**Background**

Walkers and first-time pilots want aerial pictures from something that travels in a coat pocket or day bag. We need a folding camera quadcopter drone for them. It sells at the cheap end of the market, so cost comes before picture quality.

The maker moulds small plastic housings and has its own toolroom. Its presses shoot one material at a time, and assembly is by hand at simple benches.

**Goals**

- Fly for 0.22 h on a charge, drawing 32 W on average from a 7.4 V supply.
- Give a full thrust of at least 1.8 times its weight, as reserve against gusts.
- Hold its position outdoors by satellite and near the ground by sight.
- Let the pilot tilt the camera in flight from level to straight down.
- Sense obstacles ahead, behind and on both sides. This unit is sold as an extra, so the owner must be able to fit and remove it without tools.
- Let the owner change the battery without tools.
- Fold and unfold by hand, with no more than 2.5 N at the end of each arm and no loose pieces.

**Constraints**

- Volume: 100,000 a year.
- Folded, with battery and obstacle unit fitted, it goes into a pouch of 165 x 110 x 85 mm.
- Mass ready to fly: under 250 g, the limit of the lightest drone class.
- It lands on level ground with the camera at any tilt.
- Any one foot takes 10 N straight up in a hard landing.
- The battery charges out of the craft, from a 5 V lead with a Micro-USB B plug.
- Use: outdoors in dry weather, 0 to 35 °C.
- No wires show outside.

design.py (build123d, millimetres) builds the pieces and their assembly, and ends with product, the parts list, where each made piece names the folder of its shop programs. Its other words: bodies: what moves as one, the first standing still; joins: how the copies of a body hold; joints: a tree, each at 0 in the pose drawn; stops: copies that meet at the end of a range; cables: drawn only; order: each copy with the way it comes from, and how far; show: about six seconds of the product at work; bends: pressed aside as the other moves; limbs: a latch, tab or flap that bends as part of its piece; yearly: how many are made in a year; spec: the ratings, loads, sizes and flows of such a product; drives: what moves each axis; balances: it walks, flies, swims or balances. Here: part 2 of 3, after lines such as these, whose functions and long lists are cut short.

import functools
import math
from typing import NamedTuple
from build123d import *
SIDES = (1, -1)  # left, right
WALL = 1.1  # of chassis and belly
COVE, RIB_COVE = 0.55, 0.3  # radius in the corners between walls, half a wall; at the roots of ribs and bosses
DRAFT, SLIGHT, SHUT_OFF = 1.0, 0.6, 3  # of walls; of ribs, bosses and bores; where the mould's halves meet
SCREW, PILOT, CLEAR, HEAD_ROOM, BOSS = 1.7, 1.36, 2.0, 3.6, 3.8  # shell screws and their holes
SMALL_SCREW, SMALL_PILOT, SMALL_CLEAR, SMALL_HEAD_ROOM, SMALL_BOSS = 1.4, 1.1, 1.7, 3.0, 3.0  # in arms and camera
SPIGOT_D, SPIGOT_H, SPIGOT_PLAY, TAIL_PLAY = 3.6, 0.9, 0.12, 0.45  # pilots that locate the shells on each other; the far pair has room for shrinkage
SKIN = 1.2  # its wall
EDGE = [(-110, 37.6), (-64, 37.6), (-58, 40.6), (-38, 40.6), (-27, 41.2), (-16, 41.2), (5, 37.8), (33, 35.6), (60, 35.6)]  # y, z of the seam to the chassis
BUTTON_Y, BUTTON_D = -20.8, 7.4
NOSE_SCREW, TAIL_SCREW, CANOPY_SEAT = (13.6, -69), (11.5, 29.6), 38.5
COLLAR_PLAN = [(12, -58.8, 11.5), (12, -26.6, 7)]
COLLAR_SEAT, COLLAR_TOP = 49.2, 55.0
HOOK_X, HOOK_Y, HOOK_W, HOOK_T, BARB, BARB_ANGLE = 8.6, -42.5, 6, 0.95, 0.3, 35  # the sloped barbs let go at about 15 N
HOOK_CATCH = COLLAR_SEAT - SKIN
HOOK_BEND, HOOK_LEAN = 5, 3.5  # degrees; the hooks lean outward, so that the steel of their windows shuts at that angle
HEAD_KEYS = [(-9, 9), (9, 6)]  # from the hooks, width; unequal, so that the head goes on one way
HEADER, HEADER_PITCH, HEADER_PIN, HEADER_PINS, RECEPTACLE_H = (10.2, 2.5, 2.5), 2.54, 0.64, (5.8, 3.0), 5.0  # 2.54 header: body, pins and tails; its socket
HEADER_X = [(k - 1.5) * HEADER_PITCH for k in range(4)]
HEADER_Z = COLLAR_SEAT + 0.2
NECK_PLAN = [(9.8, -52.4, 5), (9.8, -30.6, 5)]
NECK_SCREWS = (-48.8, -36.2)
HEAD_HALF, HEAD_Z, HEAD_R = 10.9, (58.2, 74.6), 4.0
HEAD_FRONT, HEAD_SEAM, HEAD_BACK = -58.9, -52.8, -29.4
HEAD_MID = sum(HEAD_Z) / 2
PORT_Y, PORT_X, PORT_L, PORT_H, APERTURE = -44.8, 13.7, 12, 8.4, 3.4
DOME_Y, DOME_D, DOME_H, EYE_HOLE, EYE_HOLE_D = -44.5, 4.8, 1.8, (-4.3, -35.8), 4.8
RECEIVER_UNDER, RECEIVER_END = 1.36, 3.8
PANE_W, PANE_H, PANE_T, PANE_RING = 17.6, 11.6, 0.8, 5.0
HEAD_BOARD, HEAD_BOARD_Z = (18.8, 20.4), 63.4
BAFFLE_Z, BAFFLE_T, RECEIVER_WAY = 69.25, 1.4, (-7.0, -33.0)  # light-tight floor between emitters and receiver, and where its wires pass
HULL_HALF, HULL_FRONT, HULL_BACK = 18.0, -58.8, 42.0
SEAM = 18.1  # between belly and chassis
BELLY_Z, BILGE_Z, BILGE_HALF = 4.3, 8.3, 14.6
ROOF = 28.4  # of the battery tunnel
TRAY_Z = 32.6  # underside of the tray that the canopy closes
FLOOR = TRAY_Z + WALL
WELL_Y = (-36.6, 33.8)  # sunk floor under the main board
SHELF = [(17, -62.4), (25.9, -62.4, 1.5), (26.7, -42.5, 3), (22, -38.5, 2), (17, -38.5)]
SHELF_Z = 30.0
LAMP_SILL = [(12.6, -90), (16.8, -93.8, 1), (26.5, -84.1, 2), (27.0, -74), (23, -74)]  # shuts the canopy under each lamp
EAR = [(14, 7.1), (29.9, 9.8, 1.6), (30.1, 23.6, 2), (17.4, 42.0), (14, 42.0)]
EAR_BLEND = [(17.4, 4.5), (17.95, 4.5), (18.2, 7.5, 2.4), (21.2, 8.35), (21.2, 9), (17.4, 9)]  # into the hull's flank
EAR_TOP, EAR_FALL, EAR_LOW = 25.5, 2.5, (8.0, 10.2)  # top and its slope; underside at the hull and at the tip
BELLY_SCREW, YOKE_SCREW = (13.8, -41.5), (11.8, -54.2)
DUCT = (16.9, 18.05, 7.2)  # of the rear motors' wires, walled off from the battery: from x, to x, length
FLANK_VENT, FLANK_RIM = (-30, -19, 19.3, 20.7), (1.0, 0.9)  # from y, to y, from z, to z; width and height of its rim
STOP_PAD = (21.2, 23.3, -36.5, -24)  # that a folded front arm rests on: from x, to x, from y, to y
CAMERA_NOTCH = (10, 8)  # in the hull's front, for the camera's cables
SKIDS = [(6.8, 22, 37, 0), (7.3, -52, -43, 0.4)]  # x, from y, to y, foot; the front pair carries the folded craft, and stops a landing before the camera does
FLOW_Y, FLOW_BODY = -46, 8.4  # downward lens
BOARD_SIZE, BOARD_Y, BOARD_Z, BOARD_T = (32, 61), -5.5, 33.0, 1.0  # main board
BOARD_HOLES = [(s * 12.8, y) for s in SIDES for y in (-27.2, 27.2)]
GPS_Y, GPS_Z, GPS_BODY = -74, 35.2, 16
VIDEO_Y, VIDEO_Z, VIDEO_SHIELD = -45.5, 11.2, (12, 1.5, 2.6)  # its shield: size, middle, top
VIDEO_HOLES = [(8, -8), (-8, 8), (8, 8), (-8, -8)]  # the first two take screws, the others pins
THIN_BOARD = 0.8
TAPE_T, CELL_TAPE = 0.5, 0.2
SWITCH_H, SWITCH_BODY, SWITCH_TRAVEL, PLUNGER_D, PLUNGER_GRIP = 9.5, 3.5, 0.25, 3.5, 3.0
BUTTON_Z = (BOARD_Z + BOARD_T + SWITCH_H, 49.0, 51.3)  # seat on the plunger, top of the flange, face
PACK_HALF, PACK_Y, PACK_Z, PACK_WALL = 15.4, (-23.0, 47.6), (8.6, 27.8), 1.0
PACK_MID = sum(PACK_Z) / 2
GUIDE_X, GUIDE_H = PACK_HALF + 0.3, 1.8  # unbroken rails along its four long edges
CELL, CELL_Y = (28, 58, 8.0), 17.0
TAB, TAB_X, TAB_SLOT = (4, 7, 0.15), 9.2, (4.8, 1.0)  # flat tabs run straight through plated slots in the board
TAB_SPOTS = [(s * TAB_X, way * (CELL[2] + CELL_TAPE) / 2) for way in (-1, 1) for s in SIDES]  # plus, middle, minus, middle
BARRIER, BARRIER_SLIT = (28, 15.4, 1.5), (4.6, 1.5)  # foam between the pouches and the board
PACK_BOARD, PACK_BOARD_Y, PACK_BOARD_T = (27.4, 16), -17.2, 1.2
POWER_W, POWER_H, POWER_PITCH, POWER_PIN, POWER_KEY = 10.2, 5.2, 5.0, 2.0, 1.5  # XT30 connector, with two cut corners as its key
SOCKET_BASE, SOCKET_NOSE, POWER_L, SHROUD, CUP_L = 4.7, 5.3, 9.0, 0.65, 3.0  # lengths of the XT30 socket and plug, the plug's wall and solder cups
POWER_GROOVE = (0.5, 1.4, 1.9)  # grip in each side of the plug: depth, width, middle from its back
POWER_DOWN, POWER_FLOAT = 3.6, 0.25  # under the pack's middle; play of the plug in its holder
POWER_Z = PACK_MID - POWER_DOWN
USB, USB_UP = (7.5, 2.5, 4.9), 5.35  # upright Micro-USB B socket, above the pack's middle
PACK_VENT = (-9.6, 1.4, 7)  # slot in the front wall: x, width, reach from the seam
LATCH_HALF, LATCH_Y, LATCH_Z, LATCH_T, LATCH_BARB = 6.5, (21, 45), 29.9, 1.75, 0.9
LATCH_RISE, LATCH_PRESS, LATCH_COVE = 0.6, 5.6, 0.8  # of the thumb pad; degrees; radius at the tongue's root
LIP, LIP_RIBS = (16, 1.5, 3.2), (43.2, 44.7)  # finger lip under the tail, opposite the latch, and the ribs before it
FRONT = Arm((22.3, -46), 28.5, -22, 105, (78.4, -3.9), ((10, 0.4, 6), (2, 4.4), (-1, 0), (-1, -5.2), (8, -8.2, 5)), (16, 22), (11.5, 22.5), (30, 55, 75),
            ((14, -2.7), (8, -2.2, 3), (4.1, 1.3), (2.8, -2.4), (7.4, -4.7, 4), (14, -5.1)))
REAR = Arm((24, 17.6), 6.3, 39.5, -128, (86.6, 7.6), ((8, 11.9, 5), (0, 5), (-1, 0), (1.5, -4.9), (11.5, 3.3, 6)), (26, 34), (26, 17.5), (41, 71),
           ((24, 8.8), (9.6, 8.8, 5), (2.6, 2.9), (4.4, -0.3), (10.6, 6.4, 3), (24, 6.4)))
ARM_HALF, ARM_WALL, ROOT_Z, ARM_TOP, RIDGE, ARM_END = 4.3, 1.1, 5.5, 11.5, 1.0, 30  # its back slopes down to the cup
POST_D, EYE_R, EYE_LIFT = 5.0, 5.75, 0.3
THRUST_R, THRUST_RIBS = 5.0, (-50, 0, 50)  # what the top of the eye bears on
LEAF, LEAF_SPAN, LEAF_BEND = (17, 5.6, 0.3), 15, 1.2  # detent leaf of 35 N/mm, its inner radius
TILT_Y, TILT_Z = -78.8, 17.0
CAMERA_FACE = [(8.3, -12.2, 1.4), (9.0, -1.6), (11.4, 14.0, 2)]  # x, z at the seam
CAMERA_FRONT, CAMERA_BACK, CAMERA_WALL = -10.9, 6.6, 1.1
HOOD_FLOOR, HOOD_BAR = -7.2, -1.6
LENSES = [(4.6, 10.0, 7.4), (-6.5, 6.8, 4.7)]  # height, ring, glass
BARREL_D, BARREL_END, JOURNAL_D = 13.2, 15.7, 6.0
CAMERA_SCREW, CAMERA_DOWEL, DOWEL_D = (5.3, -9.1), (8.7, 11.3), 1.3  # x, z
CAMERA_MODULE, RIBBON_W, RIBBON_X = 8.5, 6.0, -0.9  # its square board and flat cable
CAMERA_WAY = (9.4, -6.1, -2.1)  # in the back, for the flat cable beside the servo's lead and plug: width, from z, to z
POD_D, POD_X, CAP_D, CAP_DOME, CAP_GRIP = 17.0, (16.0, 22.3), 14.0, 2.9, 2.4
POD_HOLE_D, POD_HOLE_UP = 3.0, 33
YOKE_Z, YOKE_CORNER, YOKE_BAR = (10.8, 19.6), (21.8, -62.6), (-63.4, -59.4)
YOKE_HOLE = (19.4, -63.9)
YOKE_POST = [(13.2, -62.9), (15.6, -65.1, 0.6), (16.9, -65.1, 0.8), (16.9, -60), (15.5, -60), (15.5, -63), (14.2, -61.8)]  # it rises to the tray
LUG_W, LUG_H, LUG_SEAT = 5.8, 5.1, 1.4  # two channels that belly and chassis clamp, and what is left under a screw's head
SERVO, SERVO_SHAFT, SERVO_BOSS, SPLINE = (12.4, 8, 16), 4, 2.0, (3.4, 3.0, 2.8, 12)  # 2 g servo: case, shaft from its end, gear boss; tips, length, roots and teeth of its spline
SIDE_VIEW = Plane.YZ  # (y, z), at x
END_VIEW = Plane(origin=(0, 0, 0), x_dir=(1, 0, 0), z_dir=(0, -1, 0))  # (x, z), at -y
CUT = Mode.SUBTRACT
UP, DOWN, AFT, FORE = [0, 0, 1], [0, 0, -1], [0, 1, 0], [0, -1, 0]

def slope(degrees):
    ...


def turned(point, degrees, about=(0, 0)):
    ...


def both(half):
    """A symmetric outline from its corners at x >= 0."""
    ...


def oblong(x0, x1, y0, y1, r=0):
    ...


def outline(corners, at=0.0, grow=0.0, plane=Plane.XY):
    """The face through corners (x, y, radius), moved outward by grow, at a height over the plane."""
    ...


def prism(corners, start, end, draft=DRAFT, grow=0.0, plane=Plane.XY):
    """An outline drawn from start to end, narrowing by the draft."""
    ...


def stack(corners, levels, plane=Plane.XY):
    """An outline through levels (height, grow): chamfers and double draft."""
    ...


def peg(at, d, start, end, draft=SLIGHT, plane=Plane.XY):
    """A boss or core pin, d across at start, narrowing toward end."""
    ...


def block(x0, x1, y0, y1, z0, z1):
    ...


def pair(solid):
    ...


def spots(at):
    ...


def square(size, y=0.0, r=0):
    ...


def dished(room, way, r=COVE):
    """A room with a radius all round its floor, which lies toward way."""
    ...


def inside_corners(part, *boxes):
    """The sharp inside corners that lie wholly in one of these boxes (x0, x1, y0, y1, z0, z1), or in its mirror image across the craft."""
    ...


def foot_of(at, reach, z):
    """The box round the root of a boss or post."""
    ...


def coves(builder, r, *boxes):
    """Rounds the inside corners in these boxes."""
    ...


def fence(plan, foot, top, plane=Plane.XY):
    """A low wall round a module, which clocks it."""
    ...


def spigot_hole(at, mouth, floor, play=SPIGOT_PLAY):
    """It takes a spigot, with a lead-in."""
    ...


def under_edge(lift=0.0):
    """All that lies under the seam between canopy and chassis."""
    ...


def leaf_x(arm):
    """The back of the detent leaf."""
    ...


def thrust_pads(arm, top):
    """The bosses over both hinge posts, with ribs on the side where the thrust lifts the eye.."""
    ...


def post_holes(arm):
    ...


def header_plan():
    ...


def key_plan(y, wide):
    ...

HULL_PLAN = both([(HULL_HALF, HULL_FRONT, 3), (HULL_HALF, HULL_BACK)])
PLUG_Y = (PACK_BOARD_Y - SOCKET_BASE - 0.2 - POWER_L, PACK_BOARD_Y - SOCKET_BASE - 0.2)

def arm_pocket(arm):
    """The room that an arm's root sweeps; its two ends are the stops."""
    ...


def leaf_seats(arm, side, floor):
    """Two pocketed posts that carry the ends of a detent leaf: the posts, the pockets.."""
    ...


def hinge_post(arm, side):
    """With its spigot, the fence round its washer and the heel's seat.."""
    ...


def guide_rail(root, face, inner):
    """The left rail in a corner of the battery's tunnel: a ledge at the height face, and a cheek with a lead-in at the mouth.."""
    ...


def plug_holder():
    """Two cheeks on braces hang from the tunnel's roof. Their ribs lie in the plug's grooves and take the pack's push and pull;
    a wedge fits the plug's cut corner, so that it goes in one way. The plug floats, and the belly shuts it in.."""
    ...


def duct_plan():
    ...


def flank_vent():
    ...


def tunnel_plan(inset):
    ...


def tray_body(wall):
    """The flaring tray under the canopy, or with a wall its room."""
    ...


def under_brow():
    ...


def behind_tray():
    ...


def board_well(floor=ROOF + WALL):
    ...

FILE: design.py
def hinge_mouth(arm):
    floor = arm.z + ROOT_Z - EYE_LIFT
    return prism(arm_pocket(arm), floor, floor + 10, -2.5)


def ear_body(wall):
    """The roof of a rear hinge, which falls outward, or with a wall its room."""
    roof = Plane(origin=(HULL_HALF, 0, EAR_TOP - wall), x_dir=(1, 0, -slope(EAR_FALL)), z_dir=(slope(EAR_FALL), 0, 1))
    ear = (prism(EAR, SEAM - 0.1 * wall, EAR_TOP + 1, DRAFT, -wall) & prism(oblong(-10, 20, 0, 50), 0, -10, 0, plane=roof)).solid()
    return ear if wall else ear.chamfer(0.85, None, ear.faces().sort_by(Axis.Z)[-1].edges())


def make_chassis():
    well = HULL_HALF - WALL
    with BuildPart() as chassis:
        add(prism(HULL_PLAN, SEAM, TRAY_Z + 0.5, -DRAFT))
        add(tray_body(0) & (under_edge() + under_brow()))
        add(behind_tray(), mode=CUT)
        add(pair(prism(LAMP_SILL, EDGE[0][1], EDGE[0][1] - WALL, 0)))
        add(pair(prism(SHELF, TRAY_Z + 0.5, SHELF_Z)))
        add(pair(ear_body(0)))
        swell = [(HULL_HALF - 0.5, EAR[0][1] + 1.5), (DUCT[1] + SKIN, REAR.pivot[1] - DUCT[2] / 2 - 1), (DUCT[1] + SKIN, REAR.pivot[1] + DUCT[2] / 2 + 1), (HULL_HALF - 0.5, WELL_Y[1])]
        add(pair(prism(swell, EAR_TOP - 1, TRAY_Z + 0.5, 0)))  # the flank swells round the duct
        add(pair(prism(EAR_BLEND, SEAM, EAR_TOP - 1)))
        coves(chassis, COVE, (0, 28, SHELF[0][1] - 1.5, WELL_Y[1] - 4, ROOF + 1, TRAY_Z + 0.1))  # under the tray
        coves(chassis, COVE, (0, 28, WELL_Y[1], WELL_Y[1] + 2, ROOF + 1, ROOF + WALL + 0.1))
        coves(chassis, COVE, (0, 28, EAR[0][1] + 1.4, HULL_BACK, SEAM - 1, EAR_TOP + 0.5))
        coves(chassis, COVE, (0, 28, LAMP_SILL[1][1] - 1, LAMP_SILL[-1][1] + 4, EDGE[0][1] - WALL - 0.5, EDGE[0][1] - 0.5))
        add(pair(prism(oblong(*FLANK_VENT, 0.3), HULL_HALF - 0.5, HULL_HALF + FLANK_RIM[1], 2, FLANK_RIM[0], SIDE_VIEW)))
        # rooms
        add([dished(tray_body(WALL), DOWN), dished(board_well(), DOWN)], mode=CUT)
        add(prism(tunnel_plan(WALL), SEAM - 0.1, ROOF, SLIGHT), mode=CUT)
        add(prism(both([(well, HULL_FRONT + WALL, 3 - WALL), (well, WELL_Y[0] - WALL)]), SEAM - 0.1, TRAY_Z, SLIGHT), mode=CUT)
        add(pair(dished(ear_body(WALL), UP)), mode=CUT)
        hollow = [(19.1 + WALL, SHELF[0][1]), SHELF[1][:2], SHELF[2][:2], (23.4, -40.2), (19.1 + WALL, -40.2)]
        add(pair(dished(prism(hollow, SHELF_Z - 1, TRAY_Z, SLIGHT, -WALL - 0.05), UP)), mode=CUT)
        # front hinges
        add(pair(prism(oblong(*STOP_PAD), FLOOR - 0.5, EDGE[2][1] - 0.1, SLIGHT)))
        add(pair(prism(oblong(leaf_x(FRONT) - 1.1, well + 0.3, WELL_Y[0] - 0.5, FRONT.pivot[1] + LEAF[0] / 2 + 1.25), FLOOR - 0.5, ROOF + 0.5, -SLIGHT)))  # foot of the leaf's rear post
        add(pair(hinge_mouth(FRONT)), mode=CUT)
        add([peg(p, HEAD_ROOM, TRAY_Z, SHELF_Z - 1, -SLIGHT) for p in spots(FRONT.pivot)], mode=CUT)
        for s in SIDES:
            posts, pockets = leaf_seats(FRONT, s, FLOOR)
            add([*posts, hinge_post(FRONT, s)])
            add([*pockets, peg((s * FRONT.pivot[0], FRONT.pivot[1]), CLEAR, TRAY_Z - 1, 45, 0)], mode=CUT)
        coves(chassis, RIB_COVE, foot_of((leaf_x(FRONT) + 0.5, FRONT.pivot[1] - LEAF[0] / 2), 2, FLOOR), (STOP_PAD[0] - 0.1, STOP_PAD[0] + 0.1, *STOP_PAD[2:], FLOOR - 0.1, FLOOR + 0.1))
        # rear hinges: thrust bosses and ribs over the leaves
        add(thrust_pads(REAR, EAR_TOP - 1.0))
        coves(chassis, RIB_COVE, (REAR.pivot[0] - POST_D + 1, REAR.pivot[0] + THRUST_R + 1, REAR.pivot[1] - THRUST_R, REAR.pivot[1] + THRUST_R, SEAM + 1, EAR_TOP - WALL))
        add([peg(p, PILOT, SEAM - 1, EAR_TOP - 1.25, 0) for p in spots(REAR.pivot)] + post_holes(REAR), mode=CUT)
        for near, far in ((-LEAF_SPAN / 2, -LEAF_SPAN / 2 - 2), (LEAF_SPAN / 2, LEAF_SPAN / 2 + 1.05)):
            add(pair(prism(oblong(leaf_x(REAR) - 0.1, leaf_x(REAR) + 1.4, REAR.pivot[1] + near, REAR.pivot[1] + far), SEAM, EAR_TOP - 0.9, -SLIGHT)))
        # bosses for the board, the canopy, the belly and the yoke
        board = [(x, BOARD_Y + y) for x, y in BOARD_HOLES]
        add([peg(p, BOSS, BOARD_Z, ROOF + 0.5, -1) for p in board])
        for at, foot, play in ((NOSE_SCREW, TRAY_Z, SPIGOT_PLAY), (TAIL_SCREW, ROOF, TAIL_PLAY)):
            add([peg(p, SPIGOT_D + play + 2, CANOPY_SEAT + SPIGOT_H, foot + 0.5, -1) for p in spots(at)])
            add([spigot_hole(p, CANOPY_SEAT + SPIGOT_H, CANOPY_SEAT, play) for p in spots(at)], mode=CUT)
            add([peg(p, HEAD_ROOM, CANOPY_SEAT - WALL, foot - 1, -1) for p in spots(at)] + [peg(p, CLEAR, CANOPY_SEAT - 3, 45, 0) for p in spots(at)], mode=CUT)
        coves(chassis, RIB_COVE, foot_of(NOSE_SCREW, BOSS, FLOOR), foot_of(TAIL_SCREW, BOSS, ROOF + WALL), *[foot_of(p, BOSS / 2 + 0.1, ROOF + WALL) for p in board[:2]])
        add([peg(p, PILOT, ROOF - 1, BOARD_Z + 1, 0) for p in board], mode=CUT)
        add(pair(prism(oblong(BELLY_SCREW[0], well + 0.4, BELLY_SCREW[1] - 0.8, BELLY_SCREW[1] + 0.8), SEAM + SPIGOT_H + 0.3, TRAY_Z + 0.5, -SLIGHT)))
        add(pair(prism(oblong(YOKE_SCREW[0] - 0.5, YOKE_SCREW[0] + 0.5, HULL_FRONT + 0.5, YOKE_SCREW[1]), SEAM, TRAY_Z + 0.5, -SLIGHT)))
        under = spots(BELLY_SCREW) + spots(YOKE_SCREW)
        add([peg(p, SPIGOT_D, SEAM, TRAY_Z + 0.5, -SLIGHT) for p in under])
        # plug holder, battery rails, the wall between wires and battery, seat of the GPS
        add(plug_holder())
        corners = inside_corners(chassis.part, (0, well + 0.1, HULL_FRONT + 0.5, PACK_Y[0], SEAM - 0.1, TRAY_Z + 0.1))
        fillet([edge for edge in corners if SEAM + 2 < edge.center().Z and not board_well().is_inside(edge.center(), 0.01)], COVE)
        add([peg(p, PILOT, SEAM - 1, SEAM + 5.5, 0) for p in under], mode=CUT)
        add([peg(p, PILOT + 0.3, SEAM + 5.5, FLOOR + 0.1, -SLIGHT) for p in under], mode=CUT)
        add(pair(guide_rail(ROOF + 0.3, PACK_Z[1] + 0.3, 13.6)))
        coves(chassis, RIB_COVE, (well - 0.3, well, PACK_Y[0], HULL_BACK, PACK_Z[1] + 0.2 - GUIDE_H, PACK_Z[1] + 0.4 - GUIDE_H))
        add(pair(prism(oblong(GUIDE_X, DUCT[0] + 0.4, REAR.pivot[1] - LEAF_SPAN / 2 - 2, REAR.pivot[1] + LEAF_SPAN / 2 + 1), ROOF + 0.3, SEAM, SLIGHT)))
        add(prism(square(GPS_BODY, GPS_Y), FLOOR - 0.5, GPS_Z - TAPE_T, 0, 0.5))
        add(prism(square(GPS_BODY, GPS_Y, 1), TRAY_Z - 1, GPS_Z - TAPE_T - WALL, 0, -0.3), mode=CUT)
        add(fence(square(GPS_BODY, GPS_Y), FLOOR - 0.1, GPS_Z + 1.2))
        coves(chassis, RIB_COVE, (0, GPS_BODY / 2 + 1.5, GPS_Y - GPS_BODY / 2 - 1.5, GPS_Y + GPS_BODY / 2 + 1.5, TRAY_Z + 0.5, GPS_Z))
        # ways for cables, air and the battery latch
        add(pair(flank_vent()), mode=CUT)
        add(pair(stack(duct_plan(), [(SEAM - 1, 0.08), (EAR_TOP - 0.5, 0), (FLOOR + 0.5, 0.18)])), mode=CUT)
        add(prism(oblong(-10, 10, -50.5, -40, 2), TRAY_Z - 1, FLOOR + 1, 0), mode=CUT)
        add(prism(oblong(-10.4, 10.4, WELL_Y[0] + 0.2, PLUG_Y[0] + 0.6, 1.5), ROOF - 1, ROOF + 2, 0), mode=CUT)
        add([prism(oblong(x - 1.6, x + 1.6, -19, 12, 1.5), ROOF - 1, ROOF + 2, 0) for x in (-9, -3, 3, 9)], mode=CUT)
        add([prism(oblong(x - 0.9, x + 0.9, GPS_Y + 10.2, HULL_FRONT - 0.8, 0.8), TRAY_Z - 1, FLOOR + 1, 0) for x in (-7.5, -4.5, -1.5, 1.5, 4.5, 7.5)], mode=CUT)
        add([vent for x in (9.6, 12.8, 16.0) for vent in pair(prism(oblong(x - 0.8, x + 0.8, WELL_Y[1] - 0.6, WELL_Y[1] + 2), ROOF + WALL + 0.5, 40, -3))], mode=CUT)
        add(block(-LATCH_HALF - 0.5, LATCH_HALF + 0.5, LATCH_Y[0] - 1.5, 50, ROOF - 1, LATCH_Z + LATCH_T + 0.2), mode=CUT)
        add(prism(oblong(-CAMERA_NOTCH[0] / 2, CAMERA_NOTCH[0] / 2, HULL_FRONT - 1, HULL_FRONT + 2), SEAM - 1, SEAM + CAMERA_NOTCH[1], DRAFT), mode=CUT)
    return chassis.part


def belly_gates():
    """The ways in of battery and yoke."""
    return [prism(oblong(-PACK_HALF - 0.7, PACK_HALF + 0.7, HULL_BACK - 1.6, HULL_BACK + 1), PACK_Z[0] - 0.2, SEAM + 1, -SHUT_OFF),
            *pair(prism(oblong(YOKE_SCREW[0] - LUG_W / 2, YOKE_SCREW[0] + LUG_W / 2, HULL_FRONT - 1, HULL_FRONT + 2), SEAM - LUG_H, SEAM + 1, -SHUT_OFF, 0.1))]


def make_belly():
    floor, ear_floor, well = BELLY_Z + WALL, REAR.z + ROOT_Z - EYE_LIFT, HULL_HALF - WALL
    section = both([(BILGE_HALF, BELLY_Z, 2), (HULL_HALF - 0.35, BILGE_Z, 2), (HULL_HALF + 0.07, SEAM + 2)])
    lengthwise = [(HULL_FRONT - 0.07, SEAM + 2), (HULL_FRONT + 0.4, BILGE_Z), (HULL_FRONT + 3, BELLY_Z - 1), (HULL_BACK - 0.3, BELLY_Z - 1), (HULL_BACK + 0.05, SEAM + 2)]
    tub = lambda wall: prism(section, -50, 70, 0, -wall, END_VIEW) & prism(lengthwise, -30, 30, 0, -wall, SIDE_VIEW)
    ear_under = prism([(HULL_HALF - 4, EAR_LOW[0] - 1.1), (31, EAR_LOW[1] + 0.3), (31, 0), (HULL_HALF - 4, 0)], -50, 0, 0, plane=END_VIEW)
    with BuildPart() as belly:
        add(tub(0) & prism(HULL_PLAN, SEAM, 0, SLIGHT, 0.02))
        add(pair((prism(EAR, SEAM, BELLY_Z) - ear_under - block(0, HULL_HALF - 1.4, 0, 50, 0, 30)).solid()))
        add(pair(prism(EAR_BLEND, SEAM, BILGE_Z + 0.6)))
        # rooms
        add(tub(WALL) & prism(tunnel_plan(WALL), SEAM + 1, 0, SLIGHT), mode=CUT)
        add(belly_gates(), mode=CUT)
        add(pair(prism(EAR, SEAM + 0.1, ear_floor, DRAFT, -WALL)), mode=CUT)
        add(pair(prism([(HULL_HALF - WALL / 2, 7.9), *EAR[1:3], (HULL_HALF - WALL / 2, 41)], ear_floor - WALL, 0, 0, -WALL - 0.1)), mode=CUT)
        # rear hinges
        add(pair(hinge_mouth(REAR)), mode=CUT)
        for s in SIDES:
            posts, pockets = leaf_seats(REAR, s, PACK_Z[0] + 0.4)
            add([*posts, hinge_post(REAR, s)])
            add([*pockets, peg((s * REAR.pivot[0], REAR.pivot[1]), CLEAR + 0.05, SEAM + 1, ear_floor - 2)], mode=CUT)
        # skids, battery rails, screw towers, the two ribs under the plug, module seats
        for x, start, end, foot in SKIDS:
            skid = oblong(x - 2, x + 2, start, end, 1.8)
            add(pair(prism(skid, BELLY_Z + 0.3, foot, 3)))
            add(pair(prism(skid, floor + 0.5, foot + WALL, 2, -0.95)), mode=CUT)
        add(pair(guide_rail(BELLY_Z, PACK_Z[0], 13.6) & tub(WALL / 2)))
        add([peg(p, HEAD_ROOM + 2, SEAM + SPIGOT_H, BELLY_Z, -SLIGHT) - (block(-20, 20, -50, -30, 0, BILGE_Z + 1) - tub(WALL / 2)) for p in spots(BELLY_SCREW)])
        add(pair(prism(oblong(BELLY_SCREW[0], well + 0.3, BELLY_SCREW[1] - 2.2, BELLY_SCREW[1] + 2.2), SEAM, BELLY_Z, -SLIGHT) & tub(WALL / 2)))
        add([spigot_hole(p, SEAM + SPIGOT_H, SEAM) for p in spots(BELLY_SCREW)], mode=CUT)
        add([peg(p, HEAD_ROOM, SEAM - WALL, 0, -SLIGHT) for p in spots(BELLY_SCREW)] + [peg(p, CLEAR, SEAM - 3, 25, 0) for p in spots(BELLY_SCREW)], mode=CUT)
        add([peg(p, HEAD_ROOM, 0, floor + 0.5, 0) for p in spots(TAIL_SCREW)], mode=CUT)
        add(pair(prism(oblong(2, 3, PLUG_Y[0] + 0.5, PLUG_Y[1] - 1.5), POWER_Z - POWER_H / 2 - POWER_FLOAT, floor - 0.5, -SLIGHT)))
        posts = [(x, VIDEO_Y + y) for x, y in VIDEO_HOLES]
        add([peg(p, SMALL_BOSS, VIDEO_Z, floor - 0.5, -DRAFT) for p in posts] + [peg(p, SMALL_CLEAR - 0.15, VIDEO_Z, VIDEO_Z + 1.4, 3) for p in posts[2:]])
        add([peg(p, SMALL_PILOT, VIDEO_Z + 1, VIDEO_Z - 4.4, 0) for p in posts[:2]], mode=CUT)
        add(fence(square(FLOW_BODY, FLOW_Y), floor - 0.1, floor + 1.8))
        # vents and the downward lens
        add([prism(oblong(x - 0.7, x + 0.7, y, y + 15, 0.6), 0, floor + 0.5, 0) for x in (-10, -6, -2, 2, 6, 10) for y in (-19, 1)], mode=CUT)
        add([prism(oblong(x - 0.8, x + 0.8, -39.4, -31.6, 0.7), 0, floor + 0.5, 0) for x in (-4.5, -1.5, 1.5, 4.5)], mode=CUT)
        add([vent for y in ((-54.5, -45.5), (-37.5, -26)) for vent in pair(prism(oblong(10.6, 12.2, *y, 0.7), 0, floor + 0.5, 0))], mode=CUT)
        add(peg((0, FLOW_Y), 6.4, 0, floor + 0.5, 0), mode=CUT)
    return belly.part


# ---------------------------------------------------------------- battery

PACK_PLAN = oblong(-PACK_HALF, PACK_HALF, *PACK_Y, 1.5)
PACK_GRIP = both([(HULL_HALF - 0.4, HULL_BACK + 0.15, 0.8), (HULL_HALF - 0.4, HULL_BACK + 2.6, 1), (PACK_HALF - 0.2, PACK_Y[1] + 0.6, 1.4)])


def socket_notch(way):
    """In the tray for the battery connector; in the lid for the charging socket, which is out of reach while the pack is in the craft.
    Both have a slot on the right for air and for the charging lamp; on the left the wall is closed before the cells' plus and minus tabs."""
    notch = lambda x, wide, high: prism(oblong(x - wide / 2, x + wide / 2, PACK_Y[0] - 1, PACK_Y[0] + 1.5), PACK_MID + way * high, PACK_MID - way, -SHUT_OFF, 0.05)
    if way > 0:
        return [notch(0, USB[0] + 0.4, USB_UP + USB[1] / 2 + 0.4), notch(*PACK_VENT)]
    return [notch(0, POWER_W + 1.2, POWER_DOWN + POWER_H / 2 + 0.6), notch(*PACK_VENT)]


def pack_half(end):
    """Tray or lid: from the seam to its outer face."""
    way = math.copysign(1, end - PACK_MID)
    floor = end - way * PACK_WALL
    with BuildPart() as half:
        add(stack(PACK_PLAN, [(PACK_MID, 0), (end - way * 0.5, -0.1), (end, -0.6)]))
        add(prism(PACK_GRIP, PACK_MID, end - way * 0.5))
        add(prism(oblong(-PACK_HALF, PACK_HALF, *PACK_Y, PACK_WALL + 0.8), PACK_MID - way * 0.1, floor, SLIGHT, -PACK_WALL), mode=CUT)
        add([peg(p, 3.4, PACK_MID, end - way * 0.7, -SLIGHT) for p in PACK_PINS[:2]])
        fillet(inside_corners(half.part, (0, PACK_HALF - 0.5, PACK_Y[0], PACK_Y[1] - 0.5, *sorted((PACK_MID - way, floor + way * 0.1)))), COVE)
        for y in (PACK_BOARD_Y - 1.1, PACK_BOARD_Y + PACK_BOARD_T + 0.1):  # the board stands between ribs
            add(pair(block(PACK_HALF - 2.8, PACK_HALF - 0.5, y, y + 1, PACK_MID + way * 5.8, end - way * 0.7)))
        add(socket_notch(way), mode=CUT)
    return half.part


PACK_PINS = [*spots((PACK_HALF - 2.1, PACK_Y[0] + 2.1)), *spots((PACK_HALF + 0.55, HULL_BACK + 1.9))]


def make_battery_tray():
    with BuildPart() as tray:
        add(pack_half(PACK_Z[0]))
        add([peg(p, 1.2, PACK_MID - 0.5, PACK_MID + 1.6, 0) for p in PACK_PINS])
        add([block(-4, 4, y, y + 1, PACK_Z[0] + 0.5, POWER_Z - POWER_H / 2 - 0.15) for y in (PACK_BOARD_Y - 1.1, PACK_BOARD_Y + PACK_BOARD_T + 0.1)])  # they back the board at its connector
        fillet(inside_corners(tray.part, (0, 4.1, PACK_BOARD_Y - 1.2, PACK_BOARD_Y + PACK_BOARD_T + 1.2, PACK_Z[0], PACK_MID)), RIB_COVE)
        add(prism(oblong(-LIP[0] / 2, LIP[0] / 2, PACK_Y[1] - LIP[1] - 0.3, PACK_Y[1] - 0.3, 0.5), PACK_Z[0] + 0.6, PACK_Z[0] - LIP[2], 2))
        add([prism(oblong(-LIP[0] / 2, LIP[0] / 2, y - 0.5, y + 0.5), PACK_Z[0] + 0.3, PACK_Z[0] - 0.4, 8) for y in LIP_RIBS])
    return tray.part


def make_battery_lid():
    (root, tip), top, catch = LATCH_Y, LATCH_Z + LATCH_T, WELL_Y[1] - 0.15
    with BuildPart() as lid:
        add(pack_half(PACK_Z[1]))
        add([peg(p, 1.3, PACK_MID - 0.5, PACK_MID + 2.4, 0) for p in PACK_PINS], mode=CUT)
        with BuildSketch(SIDE_VIEW):  # the latch: a tongue with a barb and a thumb pad
            Polygon((root - 0.2, PACK_Z[1] - 0.4), (tip + 1, PACK_Z[1] - 0.4), (tip + 1, PACK_Z[1] - 0.02), (root + 1.8, PACK_Z[1] + 0.25), (root + 1.8, LATCH_Z - 0.11), (catch + 2, LATCH_Z + 0.05),
                    (tip, LATCH_Z + 0.15 + LATCH_RISE), (tip, top + LATCH_RISE), (catch + 2, top),
                    (catch, top), (catch, top + LATCH_BARB), (catch - 0.6, top + LATCH_BARB), (catch - 3, top), (root + 1, top), (root, top - 1), align=None)
        extrude(amount=LATCH_HALF, both=True)
        fillet(inside_corners(lid.part, (0, LATCH_HALF + 0.1, root - 1, root + 2, PACK_Z[1] - 0.1, LATCH_Z)).filter_by(Axis.X), LATCH_COVE)
        add([prism(oblong(-LATCH_HALF + 1, LATCH_HALF - 1, y - 0.5, y + 0.5), top, top + LATCH_RISE + 0.4, 6) for y in (tip - 4.6, tip - 2.8, tip - 1)])
    return lid.part


def make_cell():
    """About its middle, with two flat tabs toward -y."""
    with BuildPart() as cell:
        Box(*CELL)
        fillet(cell.edges().filter_by(Axis.Y), 1.5)
        add(pair(block(TAB_X - TAB[0] / 2, TAB_X + TAB[0] / 2, -CELL[1] / 2 - TAB[1], 0, -TAB[2] / 2, TAB[2] / 2)))
    return cell.part


def make_barrier():
    """It keeps the pouches off the board, and the four tabs apart."""
    with BuildPart() as barrier:
        with BuildSketch():
            Rectangle(*BARRIER[:2])
            with Locations(*TAB_SPOTS):
                Rectangle(*BARRIER_SLIT, mode=CUT)
        extrude(amount=BARRIER[2])
    return barrier.part


def tape(x, y, t=TAPE_T):
    with BuildPart() as pad:
        Box(x, y, t, align=(Align.CENTER, Align.CENTER, Align.MIN))
    return pad.part


POWER_PLAN = [(POWER_W / 2, -POWER_H / 2, 0.8), (POWER_W / 2, POWER_H / 2, 0.8), (POWER_KEY - POWER_W / 2, POWER_H / 2), (-POWER_W / 2, POWER_H / 2 - POWER_KEY),
              (-POWER_W / 2, POWER_KEY - POWER_H / 2), (POWER_KEY - POWER_W / 2, -POWER_H / 2)]
POWER_POLES = spots((POWER_PITCH / 2, 0))


def make_battery_socket():
    """XT30, standing on its board at z = 0. Its chamfered nose finds the plug's shroud before the pins touch."""
    tip, nose = SOCKET_BASE + SOCKET_NOSE, -SHROUD - 0.05
    with BuildPart() as socket:
        add([prism(POWER_PLAN, 0, SOCKET_BASE, 0), stack(POWER_PLAN, [(SOCKET_BASE, nose), (tip - 0.9, nose), (tip, nose - 0.5)])])
        add([peg(p, POWER_PIN + 0.04, SOCKET_BASE, tip, 0) for p in POWER_POLES] + [peg(p, POWER_PIN + 0.5, tip, tip - 0.3, 45) for p in POWER_POLES], mode=CUT)
    return socket.part

def make_battery_plug():
    """XT30, from its back at z = 0: two pins in a shroud, and their solder cups."""
    floor, (deep, wide, middle) = POWER_L - SOCKET_NOSE, POWER_GROOVE
    with BuildPart() as plug:
        add(prism(POWER_PLAN, 0, POWER_L, 0))
        add(stack(POWER_PLAN, [(floor, -SHROUD), (POWER_L - 0.6, -SHROUD), (POWER_L, 0.35 - SHROUD)]), mode=CUT)
        add([peg(p, POWER_PIN, -CUP_L, POWER_L - 1.7, 0) for p in POWER_POLES] + [peg(p, POWER_PIN, POWER_L - 1.7, POWER_L - 1.2, 40) for p in POWER_POLES])
        add(pair(block(POWER_W / 2 - deep, POWER_W, -POWER_H, POWER_H, middle - wide / 2, middle + wide / 2)), mode=CUT)
    return plug.part


def make_charge_socket():
    """Micro-USB B, for a plug of 6.85 x 1.8."""
    mouth = both([(2.7, 0.95), (3.45, 0.2), (3.45, -0.95, 0.3)])
    with BuildPart() as socket:
        add(prism(mouth, 0, USB[2], 0, (USB[0] - 6.9) / 2))
        add(prism(mouth, USB[2] - 3.6, USB[2], 0), mode=CUT)
        add(block(-2.5, 2.5, -0.6, 0, 1, USB[2] - 0.8))
    return socket.part


# ---------------------------------------------------------------- obstacle head

HEAD_SECTION = both([(HEAD_HALF - 0.15, HEAD_Z[0], HEAD_R), (HEAD_HALF, HEAD_MID), (HEAD_HALF - 0.15, HEAD_Z[1], HEAD_R)])
HEAD_ROOM_SECTION = oblong(-HEAD_HALF + 0.1, HEAD_HALF - 0.1, *HEAD_Z, HEAD_R)
PANE = oblong(-PANE_W / 2, PANE_W / 2, -PANE_H / 2, PANE_H / 2, 2.4)


def port_plane(side):
    return Plane(origin=(0, PORT_Y, HEAD_MID), x_dir=(0, side, 0), z_dir=(side, 0, 0))


def head_room(front=HEAD_SEAM - 0.1):
    return prism(HEAD_ROOM_SECTION, -HEAD_BACK + 1.3, -front, -SLIGHT, -1.32, END_VIEW)


def port_hole(side, end=PORT_X + 1):
    return peg((0, 0), APERTURE, HEAD_HALF - 2.7, end, -1, port_plane(side))


def make_head_shell():
    back = [(HEAD_SEAM - 1, HEAD_Z[0] - 1), (HEAD_BACK - 2.4, HEAD_Z[0] - 1), (HEAD_BACK - 0.15, HEAD_Z[0] + 1.6, 2), (HEAD_BACK, HEAD_MID),
            (HEAD_BACK - 0.15, HEAD_Z[1] - 1.2, 2), (HEAD_BACK - 2.4, HEAD_Z[1] + 1), (HEAD_SEAM - 1, HEAD_Z[1] + 1)]
    port = [(HEAD_HALF - 1, PORT_Y - PORT_L / 2), (PORT_X, PORT_Y - PORT_L / 2 + 0.5, 1.6), (PORT_X, PORT_Y + PORT_L / 2 - 0.5, 1.6), (HEAD_HALF - 1, PORT_Y + PORT_L / 2)]
    with BuildPart() as shell:
        add(prism(HEAD_SECTION, -HEAD_SEAM, -HEAD_BACK - 1, 0, plane=END_VIEW) & prism(back, -20, 20, 0, plane=SIDE_VIEW))
        add(pair(stack(port, [(HEAD_MID - PORT_H / 2, -0.15), (HEAD_MID, 0), (HEAD_MID + PORT_H / 2, -0.15)])))
        add(prism(both(NECK_PLAN), COLLAR_TOP, HEAD_Z[0] + 1.6, -1.5))
        # rooms, board rails, the ledge that overlaps the baffle, screw bosses
        add(dished(head_room(), AFT), mode=CUT)
        for z0, z1, end in ((HEAD_BOARD_Z - 1.5, HEAD_BOARD_Z, HEAD_SEAM + 1.6), (HEAD_BOARD_Z + THIN_BOARD + 0.1, HEAD_BOARD_Z + THIN_BOARD + 1.4, PORT_Y + 3)):
            add(pair(prism(oblong(HEAD_HALF - 2.5, HEAD_HALF - 0.6, z0, z1), -HEAD_BACK + 1, -end, SLIGHT, plane=END_VIEW)))
        ledge, mid = (BAFFLE_Z + BAFFLE_T / 2, BAFFLE_Z + BAFFLE_T / 2 + 1.45), HEAD_HALF - 2.6
        plan = both([(mid, HEAD_BACK - 2.8, COVE), (mid + 0.2, HEAD_SEAM + 1.6), (HEAD_HALF - 0.9, HEAD_SEAM + 1.6), (HEAD_HALF - 0.9, HEAD_BACK - 1)])
        side = [(HEAD_BACK - 1, ledge[0]), (HEAD_SEAM + 1, ledge[0] + 0.23), (HEAD_SEAM + 1, ledge[1] - 0.23), (HEAD_BACK - 1, ledge[1])]
        add(prism(plan, *ledge, 0) & prism(side, -HEAD_HALF, HEAD_HALF, 0, plane=SIDE_VIEW))
        fillet(inside_corners(shell.part, *[(0, HEAD_HALF - 1, HEAD_SEAM, HEAD_BACK - 1, *z) for z in ((HEAD_Z[0] + 3, HEAD_BOARD_Z - 1), (HEAD_BOARD_Z + 2, HEAD_Z[1] - 2))]), RIB_COVE)
        add(dished(prism(both(NECK_PLAN), COLLAR_TOP - 1, HEAD_Z[0], DRAFT, -1.05), UP), mode=CUT)
        add([peg((0, y), SMALL_BOSS + 0.2, COLLAR_TOP, HEAD_Z[0] + 0.5, -1) for y in NECK_SCREWS])
        fillet(inside_corners(shell.part, (0, SMALL_BOSS, HEAD_SEAM + 1, HEAD_BACK - 3, COLLAR_TOP, HEAD_Z[0] + 0.1)), RIB_COVE)
        add([dished(peg((0, y), SMALL_PILOT, COLLAR_TOP - 1, HEAD_Z[0] + 0.4, 0), UP, RIB_COVE) for y in NECK_SCREWS], mode=CUT)
        add(prism(oblong(-4.8, 4.8, HOOK_Y - 2.4, HOOK_Y + 2.4, 1), HEAD_Z[0] - 1, HEAD_Z[0] + 2, 0), mode=CUT)
        # apertures of the emitters and the receiver, and the hole in the roof
        add([port_hole(s) for s in SIDES], mode=CUT)
        add([peg(at, d, HEAD_Z[1] - 3, HEAD_Z[1] + 1, 0) for at, d in ((EYE_HOLE, EYE_HOLE_D), ((0, DOME_Y), DOME_D + 0.1))], mode=CUT)
        add(peg((0, HEAD_MID), APERTURE, -HEAD_BACK + 2, -HEAD_BACK - 1, 0, END_VIEW), mode=CUT)
    return shell.part


def make_receiver():
    """Its lens stands through the head's roof, whose top is z = 0. The shielded body is."""
    with BuildPart() as receiver:
        add(block(-2.9, 2.9, -3.0, RECEIVER_END, -RECEIVER_UNDER - 2.6, -RECEIVER_UNDER))
        with BuildSketch(Plane.XZ):
            with BuildLine():
                rim = Polyline((0, DOME_H), (0, -RECEIVER_UNDER), (DOME_D / 2, -RECEIVER_UNDER), (DOME_D / 2, 0))
                TangentArc(rim @ 0, rim @ 1, tangent=(1, 0))
            make_face()
        revolve(axis=Axis.Z)
    return receiver.part


def make_head_cap():
    pane, front = [(x, z + HEAD_MID, r) for x, z, r in PANE], -HEAD_FRONT
    with BuildPart() as cap:
        add(stack(HEAD_SECTION, [(-HEAD_SEAM, -0.25), (-HEAD_SEAM + 0.25, 0), (front - 0.7, -0.15), (front, -0.7)], END_VIEW))
        add(prism(pane, front - 0.5, front + 0.25, 10, 1.1, END_VIEW))  # rim of the window
        add(prism(HEAD_ROOM_SECTION, -HEAD_SEAM + 0.8, -HEAD_SEAM - 1.4, 0, -1.17, END_VIEW))  # spigot
        add(prism(HEAD_ROOM_SECTION, -HEAD_SEAM - 2, front - PANE_T - 1.05, 1, -2.2, END_VIEW), mode=CUT)
        add(prism(pane, front - PANE_T, front + 1, 0, 0.1, END_VIEW), mode=CUT)
        add(peg((0, HEAD_MID), PANE_RING, front - PANE_T - 0.3, front + 0.15, 0, END_VIEW))
        # the baffle, with a notch for the receiver's wires that its cement seals, and a tube round the front emitter
        wall, tip = front - PANE_T - 1.0, -HEAD_BACK + 1.5
        baffle = oblong(1.6 - HEAD_HALF, HEAD_HALF - 1.6, BAFFLE_Z - BAFFLE_T / 2, BAFFLE_Z + BAFFLE_T / 2)
        add(prism(baffle, wall, tip, 0.5, 0.05, END_VIEW))
        add(prism(oblong(RECEIVER_WAY[0] - 0.8, RECEIVER_WAY[0] + 0.8, BAFFLE_Z - 1, BAFFLE_Z + 1), tip - 1, 0.5 - RECEIVER_WAY[1], 0, plane=END_VIEW), mode=CUT)
        add(peg((0, HEAD_MID), APERTURE + 2.3, wall, -HEAD_SEAM - 0.4, DRAFT, END_VIEW))
        fillet(inside_corners(cap.part, (0, HEAD_HALF - 2, -wall, HEAD_SEAM + 1.5, HEAD_Z[0] + 2, HEAD_Z[1] - 2)), COVE)
        add(peg((0, HEAD_MID), APERTURE + 0.2, wall, -HEAD_SEAM - 0.5, -DRAFT, END_VIEW), mode=CUT)
        add(peg((0, HEAD_MID), APERTURE - 0.2, front - 3, front + 1, 0, END_VIEW), mode=CUT)
    return cap.part


def make_head_window():
    with BuildPart() as window:
        extrude(outline(PANE), amount=PANE_T)
        add(peg((0, 0), PANE_RING + 0.2, 0, PANE_T, 0), mode=CUT)
    return window.part


def hook_x(z):
    """The outer face of the left hook."""
    return HOOK_X - (z - HOOK_CATCH) * slope(HOOK_LEAN)


def hook_window():
    """Over each barb. Its floor is the barb's slope, and all four sides open upward."""
    ramp, top = lambda x: (x, HOOK_CATCH - (x - HOOK_X - 0.1) / slope(BARB_ANGLE) - 0.03), COLLAR_TOP + 1
    outer = ramp(HOOK_X + BARB + 0.25)
    side = prism([ramp(HOOK_X), outer, (outer[0] + (top - outer[1]) * slope(HOOK_LEAN), top), (hook_x(top), top)], -HOOK_Y - 9, -HOOK_Y + 9, 0, plane=END_VIEW)
    return side & prism(oblong(0, 12, HOOK_Y - HOOK_W / 2 - 0.1, HOOK_Y + HOOK_W / 2 + 0.1), HOOK_CATCH - 1, top, -HOOK_LEAN)


def make_head_collar():
    plan, roof, catch = both(COLLAR_PLAN), COLLAR_TOP - 1.0, HOOK_CATCH
    with BuildPart() as collar:
        add(stack(plan, [(COLLAR_SEAT, 0), (COLLAR_TOP - 0.4, -0.85), (COLLAR_TOP, -1.3)]))
        for step in range(4):  # finger grips
            add(pair(prism(oblong(10.4, COLLAR_PLAN[0][0] + 0.15 - 0.2 * step, -47, -39.5), COLLAR_SEAT, COLLAR_SEAT + 1.7 + 1.1 * step, SLIGHT)))
        add(dished(prism(plan, COLLAR_SEAT - 0.1, roof, 9, -1.0), UP), mode=CUT)
        # snap hooks with a window over each barb, keys, the header's pocket, screw holes and the cable's way
        barb, tip = HOOK_X + 0.1 + BARB, catch - 2.2
        hook = [(hook_x(roof + 0.3) - HOOK_T - 0.15, roof + 0.3), (hook_x(tip) - HOOK_T, tip), (HOOK_X - 0.1, tip), (barb, catch - 0.7), (barb, roof + 0.3)]
        add(pair(prism(hook, -HOOK_Y - HOOK_W / 2, -HOOK_Y + HOOK_W / 2, 0, plane=END_VIEW) & prism(oblong(0, 12, HOOK_Y - HOOK_W / 2, HOOK_Y + HOOK_W / 2), roof + 1, 44, SLIGHT)))
        add(pair(hook_window()), mode=CUT)
        add([stack(key_plan(*key), [(tip - 0.6, -0.22), (tip, -0.05), (roof + 0.3, 0.04)]) for key in HEAD_KEYS])
        add(prism(header_plan(), HEADER_Z, roof + 0.3, -SLIGHT, 1.05))
        fillet(inside_corners(collar.part, (0, hook_x(roof) - HOOK_T, HOOK_Y - 10, HOOK_Y + 10, roof - 0.1, roof + 0.1)), RIB_COVE)
        add(prism(header_plan(), HEADER_Z - 0.1, HEADER_Z + HEADER[2], 0, 0.06), mode=CUT)
        add(prism(header_plan(), HEADER_Z, COLLAR_TOP + 1, 0, -0.4), mode=CUT)
        add([peg((0, y), SMALL_CLEAR, roof - 1, COLLAR_TOP + 1, 0) for y in NECK_SCREWS], mode=CUT)
    return collar.part


def make_head_plug():
    """Its body stands on z = 0, and its pins point down."""
    with BuildPart() as header:
        Box(*HEADER, align=(Align.CENTER, Align.CENTER, Align.MIN))
        with BuildSketch(Plane.XY.offset(-HEADER_PINS[0])):
            with GridLocations(HEADER_PITCH, 0, 4, 1):
                Rectangle(HEADER_PIN, HEADER_PIN)
        extrude(amount=HEADER[2] + sum(HEADER_PINS))
    return header.part


def make_head_socket():
    """Its face lies on z = 0, with a funnel for each pin; its tails point down."""
    with BuildPart() as socket:
        Box(*HEADER[:2], RECEPTACLE_H, align=(Align.CENTER, Align.CENTER, Align.MAX))
        for x in HEADER_X:
            pin = oblong(x - HEADER_PIN / 2, x + HEADER_PIN / 2, -HEADER_PIN / 2, HEADER_PIN / 2)
            add(stack(pin, [(0, 0.5), (-0.6, 0.04), (0.4 - RECEPTACLE_H, 0.04)]), mode=CUT)
            add(prism(pin, -RECEPTACLE_H, -RECEPTACLE_H - 2, 0, -0.1))
    return socket.part


def make_power_button():
    seat, flange, face = BUTTON_Z
    r, bore, foot = BUTTON_D / 2, PLUNGER_D / 2 - 0.025, seat - PLUNGER_GRIP
    with BuildPart() as button:
        with BuildSketch(Plane.XZ):  # the flange, and the tube that is pressed on the switch's plunger
            Polygon((0, face - 1.2), (bore - 0.55, face - 1.2), (bore - 0.45, seat), (bore, seat), (bore, foot + 0.4), (bore + 0.25, foot), (bore + 1.05, foot), (bore + 1.15, flange - 0.9),
                    (r + 0.7, flange - 0.9), (r + 0.7, flange), (r, flange), (r - 0.03, face - 0.3), (r - 0.3, face), (0, face), align=None)
        revolve(axis=Axis.Z)
    return button.part


# ---------------------------------------------------------------- camera

AXLE = Plane.YZ  # across the tilt axis, at x
POD_AXIS = Plane(origin=(0, TILT_Y, TILT_Z), x_dir=(0, 1, 0), z_dir=(1, 0, 0))


def barrels(inset):
    """The trunnions, or with an inset their rooms."""
    r, end = BARREL_D / 2 - inset, BARREL_END - 2 * inset
    with BuildPart() as barrel:
        with BuildSketch(Plane.XY):
            if inset:
                half = [(end + 0.3, 0), (end, r - 0.7), (end - 1.5, r - 0.7), (end - 2.2, r)]
            else:
                half = [(end + 0.1, 0), (end - 0.3, r - 0.7), (end - 2.2, r - 0.7), (end - 2.9, r)]
            Polygon(*half, *[(-x, y) for x, y in reversed(half)], align=None)
        revolve(axis=Axis.X)
    return barrel.part


HOODS = [both([(7.2, HOOD_BAR + 0.7, 0.6), (9.3, 12.2, 1)]), both([(6.45, -10.4, 0.6), (7.0, HOOD_BAR - 0.7, 0.6)])]
CAMERA_PANE = both([(6.75, -10.8, 0.8), (7.45, HOOD_BAR), (9.7, 12.6, 1.2)])


def camera_room(start, end, inset=CAMERA_WALL):
    return prism(both(CAMERA_FACE), start, end, 1.5, -inset, END_VIEW)


def make_camera_front():
    face, floor = -CAMERA_FRONT, -HOOD_FLOOR
    with BuildPart() as front:
        add(stack(both(CAMERA_FACE), [(0, 0), (face - 0.5, -0.25), (face, -0.6)], END_VIEW))
        add(barrels(0) & block(-20, 20, -20, 0, -20, 20))
        add([camera_room(-0.1, floor - 1.0), barrels(CAMERA_WALL), peg((0, 0), JOURNAL_D + 0.3, -20, 20, 0, AXLE)], mode=CUT)
        add(prism(CAMERA_PANE, face - PANE_T, face + 1, 0, 0.1, END_VIEW), mode=CUT)
        add([prism(h, face, floor, 12, 0.2, END_VIEW) for h in HOODS], mode=CUT)
        for z, ring, glass in LENSES:
            add(peg((0, z), ring, floor - 0.3, floor + 1.2, 3, END_VIEW))
        add(peg((0, LENSES[0][0]), LENSES[0][2] + 0.2, 0, face, 0, END_VIEW), mode=CUT)
        add(peg((0, LENSES[1][0]), LENSES[1][2] + 0.1, floor, face, 0, END_VIEW), mode=CUT)
        x, z = CAMERA_SCREW  # bosses in the lower corners
        add(pair(prism(oblong(x - 1.6, CAMERA_FACE[0][0] - 0.45, CAMERA_FACE[0][1] + 0.6, z + 1.6, 1), 0, floor - 0.7, -SLIGHT, plane=END_VIEW)))
        add([peg(p, SMALL_PILOT, -1, 4.5, 0, END_VIEW) for p in spots(CAMERA_SCREW)], mode=CUT)
        add([peg(p, DOWEL_D + 2, 0, floor - 0.7, -SLIGHT, END_VIEW) for p in spots(CAMERA_DOWEL)])
        add([peg(p, DOWEL_D + 0.08, -1, 3, 0, END_VIEW) for p in spots(CAMERA_DOWEL)], mode=CUT)
        # the module's square pocket, open below for its cable; its rim keeps the servo in the cradle
        low = LENSES[0][0] - CAMERA_MODULE / 2
        add(fence(square(CAMERA_MODULE, LENSES[0][0]), floor - 0.9, SERVO[1] / 2 + 0.04, END_VIEW) - block(RIBBON_X - RIBBON_W / 2 - 0.3, RIBBON_X + RIBBON_W / 2 + 0.3, -20, 0, low - 2, low + 0.5))
    return front.part


def make_camera_back():
    top = CAMERA_FACE[-1][1]
    bevel = lambda wall: prism([(CAMERA_BACK - 3.2, top + 1 - 1.4 * wall), (CAMERA_BACK + 2, top - 4.2 - 1.4 * wall), (CAMERA_BACK + 2, top + 1)], -20, 20, 0, plane=SIDE_VIEW)
    inside = camera_room(0.1, CAMERA_WALL / 2 - CAMERA_BACK, CAMERA_WALL / 2) - bevel(CAMERA_WALL / 2) + (barrels(CAMERA_WALL / 2) & block(-11.5, 11.5, -1, 9, -9, 9))
    with BuildPart() as back:
        add(stack(both(CAMERA_FACE), [(0, 0), (0.6 - CAMERA_BACK, -0.15), (-CAMERA_BACK, -0.7)], END_VIEW) - bevel(0))
        add(barrels(0) & block(-20, 20, 0, CAMERA_BACK - 0.1, -20, 20))
        add([camera_room(0.1, CAMERA_WALL - CAMERA_BACK) - bevel(CAMERA_WALL), barrels(CAMERA_WALL) & block(-20, 20, -1, CAMERA_BACK - CAMERA_WALL - 0.1, -20, 20)], mode=CUT)
        add(peg((0, 0), JOURNAL_D + 0.3, -20, 20, 0, AXLE), mode=CUT)
        add([peg(p, SMALL_HEAD_ROOM + 2, 0, 0.7 - CAMERA_BACK, -SLIGHT, END_VIEW) for p in spots(CAMERA_SCREW)])
        add([peg(p, SMALL_HEAD_ROOM, -1.0, -9, -SLIGHT, END_VIEW) for p in spots(CAMERA_SCREW)] + [peg(p, SMALL_CLEAR, 1, -3, 0, END_VIEW) for p in spots(CAMERA_SCREW)], mode=CUT)
        add([peg(p, DOWEL_D + 2, 0, -CAMERA_BACK, -SLIGHT, END_VIEW) & inside for p in spots(CAMERA_DOWEL)])
        add([peg(p, DOWEL_D, -0.5, 1.4, 0, END_VIEW) for p in spots(CAMERA_DOWEL)] + [peg(p, DOWEL_D, 1.4, 1.8, 25, END_VIEW) for p in spots(CAMERA_DOWEL)])
        # the servo's cradle: ribs to the walls hold it on the tilt axis, and back it when the pod's cap is pressed on
        ribs = [*[oblong(-BARREL_END, BARREL_END, z - 0.5, z + 0.5) for z in (4.2, 8.6)], *[oblong(x - 0.5, x + 0.5, -7, top) for x in (-5.4, 5.4)]]
        add([prism(rib, 0, -CAMERA_BACK, -SLIGHT, plane=END_VIEW) & inside for rib in ribs])
        case = oblong(-SERVO[0] / 2, SERVO[0] / 2, -SERVO_SHAFT, SERVO[2] - SERVO_SHAFT)
        add(stack(case, [(0.1, 0.45), (-0.5, 0.08), (-SERVO[1] / 2, 0.04)], END_VIEW), mode=CUT)
        add(prism(oblong(-CAMERA_WAY[0] / 2, CAMERA_WAY[0] / 2, *CAMERA_WAY[1:], 0.6), -SERVO[1] / 2, -9, 0, plane=END_VIEW), mode=CUT)
    return back.part


def make_camera_window():
    with BuildPart() as window:
        extrude(outline(CAMERA_PANE), amount=PANE_T)
    return window.part


def make_camera_module():
    """Its board's face lies on z = 0, the lens looks up."""
    with BuildPart() as module:
        Box(CAMERA_MODULE, CAMERA_MODULE, 1.9, align=(Align.CENTER, Align.CENTER, Align.MAX))
        add(peg((0, 0), LENSES[0][2], 0, 2.0, 0))
        add([peg((0, 0), 4.4, 2.0, 1.5, 40), peg((0, 0), 2.4, 2.0, 1.3, 0)], mode=CUT)
    return module.part


def make_second_lens():
    """A dummy: there is no sensor behind it."""
    r = LENSES[1][2] / 2
    with BuildPart() as lens:
        with BuildSketch(Plane.XZ):
            with BuildLine():
                rim = Polyline((0, 1.5), (0, 0), (r, 0), (r, 1.0))
                TangentArc(rim @ 0, rim @ 1, tangent=(1, 0))
            make_face()
        revolve(axis=Axis.Z)
    return lens.part


def make_servo_case():
    """Its shaft lies along +x through the origin."""
    with BuildPart() as case:
        add(block(-SERVO[0] / 2, SERVO[0] / 2, -SERVO[1] / 2, SERVO[1] / 2, -SERVO_SHAFT, SERVO[2] - SERVO_SHAFT))
        fillet(case.edges().filter_by(Axis.X), 0.8)
        add(peg((0, 0), 7, 0, SERVO[0] / 2 + SERVO_BOSS, 0, AXLE))
        add(peg((0, 0), SPLINE[0] + 0.1, 3, 12, 0, AXLE), mode=CUT)
    return case.part


SPLINE_X = SERVO[0] / 2 + SERVO_BOSS


def serration(tight=0.0):
    tips, _, roots, teeth = SPLINE
    return [turned((((tips, roots)[k % 2] - tight) / 2, 0), 180 * k / teeth) for k in range(2 * teeth)]


def make_servo_output():
    with BuildPart() as output:
        add(peg((0, 0), SPLINE[0], 3.05, SPLINE_X, 0, AXLE))
        add(prism(serration(), SPLINE_X, SPLINE_X + SPLINE[1], 0, plane=AXLE))
    return output.part


def pod_hole(side, end=20):
    at = (side * sum(POD_X) / 2, TILT_Z + POD_D / 2 * math.sin(math.radians(POD_HOLE_UP)) - 0.3)
    return peg(at, POD_HOLE_D, 2.5 - TILT_Y, end - TILT_Y, -SLIGHT, END_VIEW)


def yoke_plan():
    (x, y), (front, back) = YOKE_CORNER, YOKE_BAR
    return both([(POD_X[0] - 3, front), (POD_X[0] + 0.3, front - 3), (POD_X[0] + 0.3, TILT_Y), (x, TILT_Y), (x, y, 1.5), (x - 3.5, back, 1.5)])


def pod_bore():
    mouth = peg((0, 0), CAP_D + 0.6, POD_X[1] + 0.1, POD_X[1] - 0.5, 30, POD_AXIS)
    return peg((0, 0), CAP_D, POD_X[1] - CAP_GRIP, POD_X[1] + 1, 0, POD_AXIS) + peg((0, 0), CAP_D, POD_X[1] - CAP_GRIP, POD_X[0] + WALL, 1, POD_AXIS) + mouth


def make_yoke():
    (inner, outer), r = POD_X, POD_D / 2
    with BuildPart() as yoke:
        add(stack(yoke_plan(), [(YOKE_Z[0], -0.12), (TILT_Z, 0), (YOKE_Z[1] - 0.4, -0.05), (YOKE_Z[1], -0.4)]))
        add(prism(yoke_plan(), YOKE_Z[0] - 1, YOKE_Z[1] - WALL, 1, -WALL), mode=CUT)
        with BuildSketch(Plane.XY.offset(TILT_Z)):
            Polygon(*[(x, TILT_Y + y) for x, y in ((inner - 0.1, 0), (inner + 0.2, r - 0.5), (inner + 0.6, r), (outer - 0.7, r), (outer, r - 0.6), (outer, 0))], align=None)
            mirror(about=Plane.YZ)
        revolve(axis=Axis((0, TILT_Y, TILT_Z), (1, 0, 0)))
        add(pair(pod_bore()), mode=CUT)
        add(peg((0, 0), JOURNAL_D + 0.15, -30, 30, 0, POD_AXIS), mode=CUT)
        add(pair(prism(oblong(CAP_D / 2 - 1.1, CAP_D / 2 + 0.3, -0.75, 0.75), inner + 0.5, outer - 1.2, SLIGHT, plane=POD_AXIS)))  # key of the cap
        add([pod_hole(s) for s in SIDES], mode=CUT)
        add([peg(p, 2.2, YOKE_Z[1] - 2, YOKE_Z[1] + 1, 0) for p in spots(YOKE_HOLE)], mode=CUT)
        add(pair(prism(YOKE_POST, YOKE_Z[1] - 0.5, TRAY_Z - 0.15, SLIGHT)))
        (x, y), root = YOKE_SCREW, YOKE_BAR[1] - 0.6  # the lugs
        side = [(root, SEAM - LUG_H), (HULL_FRONT + 1.8, SEAM - LUG_H), (y + 2.8, SEAM - LUG_SEAT - 0.6), (y + 2.8, SEAM), (root, SEAM)]
        lug = stack(oblong(x - LUG_W / 2, x + LUG_W / 2, root - 1, y + 2.8), [(SEAM - LUG_H, -0.05), (TILT_Z, 0), (SEAM, -0.02)]) & prism(side, 0, 20, 0, plane=SIDE_VIEW)
        add(pair(lug - prism(oblong(x - HEAD_ROOM / 2, x + HEAD_ROOM / 2, YOKE_BAR[1] + 0.1, y + 1.8, 1), SEAM - LUG_SEAT, YOKE_Z[0], -SLIGHT)))
        add([peg(p, CLEAR, TILT_Z - 2, SEAM + 1, 0) for p in spots(YOKE_SCREW)], mode=CUT)
    return yoke.part


def make_pod_cap():
    """Along +z from the middle of the camera. Skirt, key way and journal."""
    rim, r, nose = POD_X[1], CAP_D / 2 - 0.03, SPLINE_X + 0.2
    with BuildPart() as cap:
        with BuildSketch(Plane.XZ):
            with BuildLine():
                Polyline((0, rim + CAP_DOME - 1.1), (SPLINE[2] / 2 - 0.2, rim + CAP_DOME - 1.15), (SPLINE[2] / 2 - 0.06, nose + 0.6), (SPLINE[0] / 2 + 0.2, nose),
                         (JOURNAL_D / 2 - 0.2, nose), (JOURNAL_D / 2 - 0.12, nose + 0.4), (JOURNAL_D / 2 + 0.05, rim + CAP_DOME - 1.3), (r - 2.2, rim + 1.1), (r - 1.3, rim - 0.2),
                         (r - 1.25, POD_X[0] + WALL), (r - 0.5, POD_X[0] + WALL), (r - 0.2, POD_X[0] + WALL + 0.5), (r, rim - CAP_GRIP), (r, rim + 0.3))
                Bezier((r, rim + 0.3), (r - 0.3, rim + CAP_DOME - 0.6), (r - 3, rim + CAP_DOME), (0, rim + CAP_DOME))
                Line((0, rim + CAP_DOME), (0, rim + CAP_DOME - 1.1))
            make_face()
        revolve(axis=Axis.Z)
        add(prism(serration(0.06), nose, nose + SPLINE[1], 0), mode=CUT)  # tight on the teeth of the servo's spline
        add(prism(oblong(r - 2, r + 1, -0.9, 0.9), POD_X[0], rim - 1.0), mode=CUT)
        add([prism([turned(p, 180 + s * POD_HOLE_UP) for p in oblong(r - 2, r + 1, -1.8, 1.8)], POD_X[0], rim - 1.0) for s in SIDES], mode=CUT)  # air from the pod's hole
    return cap.part
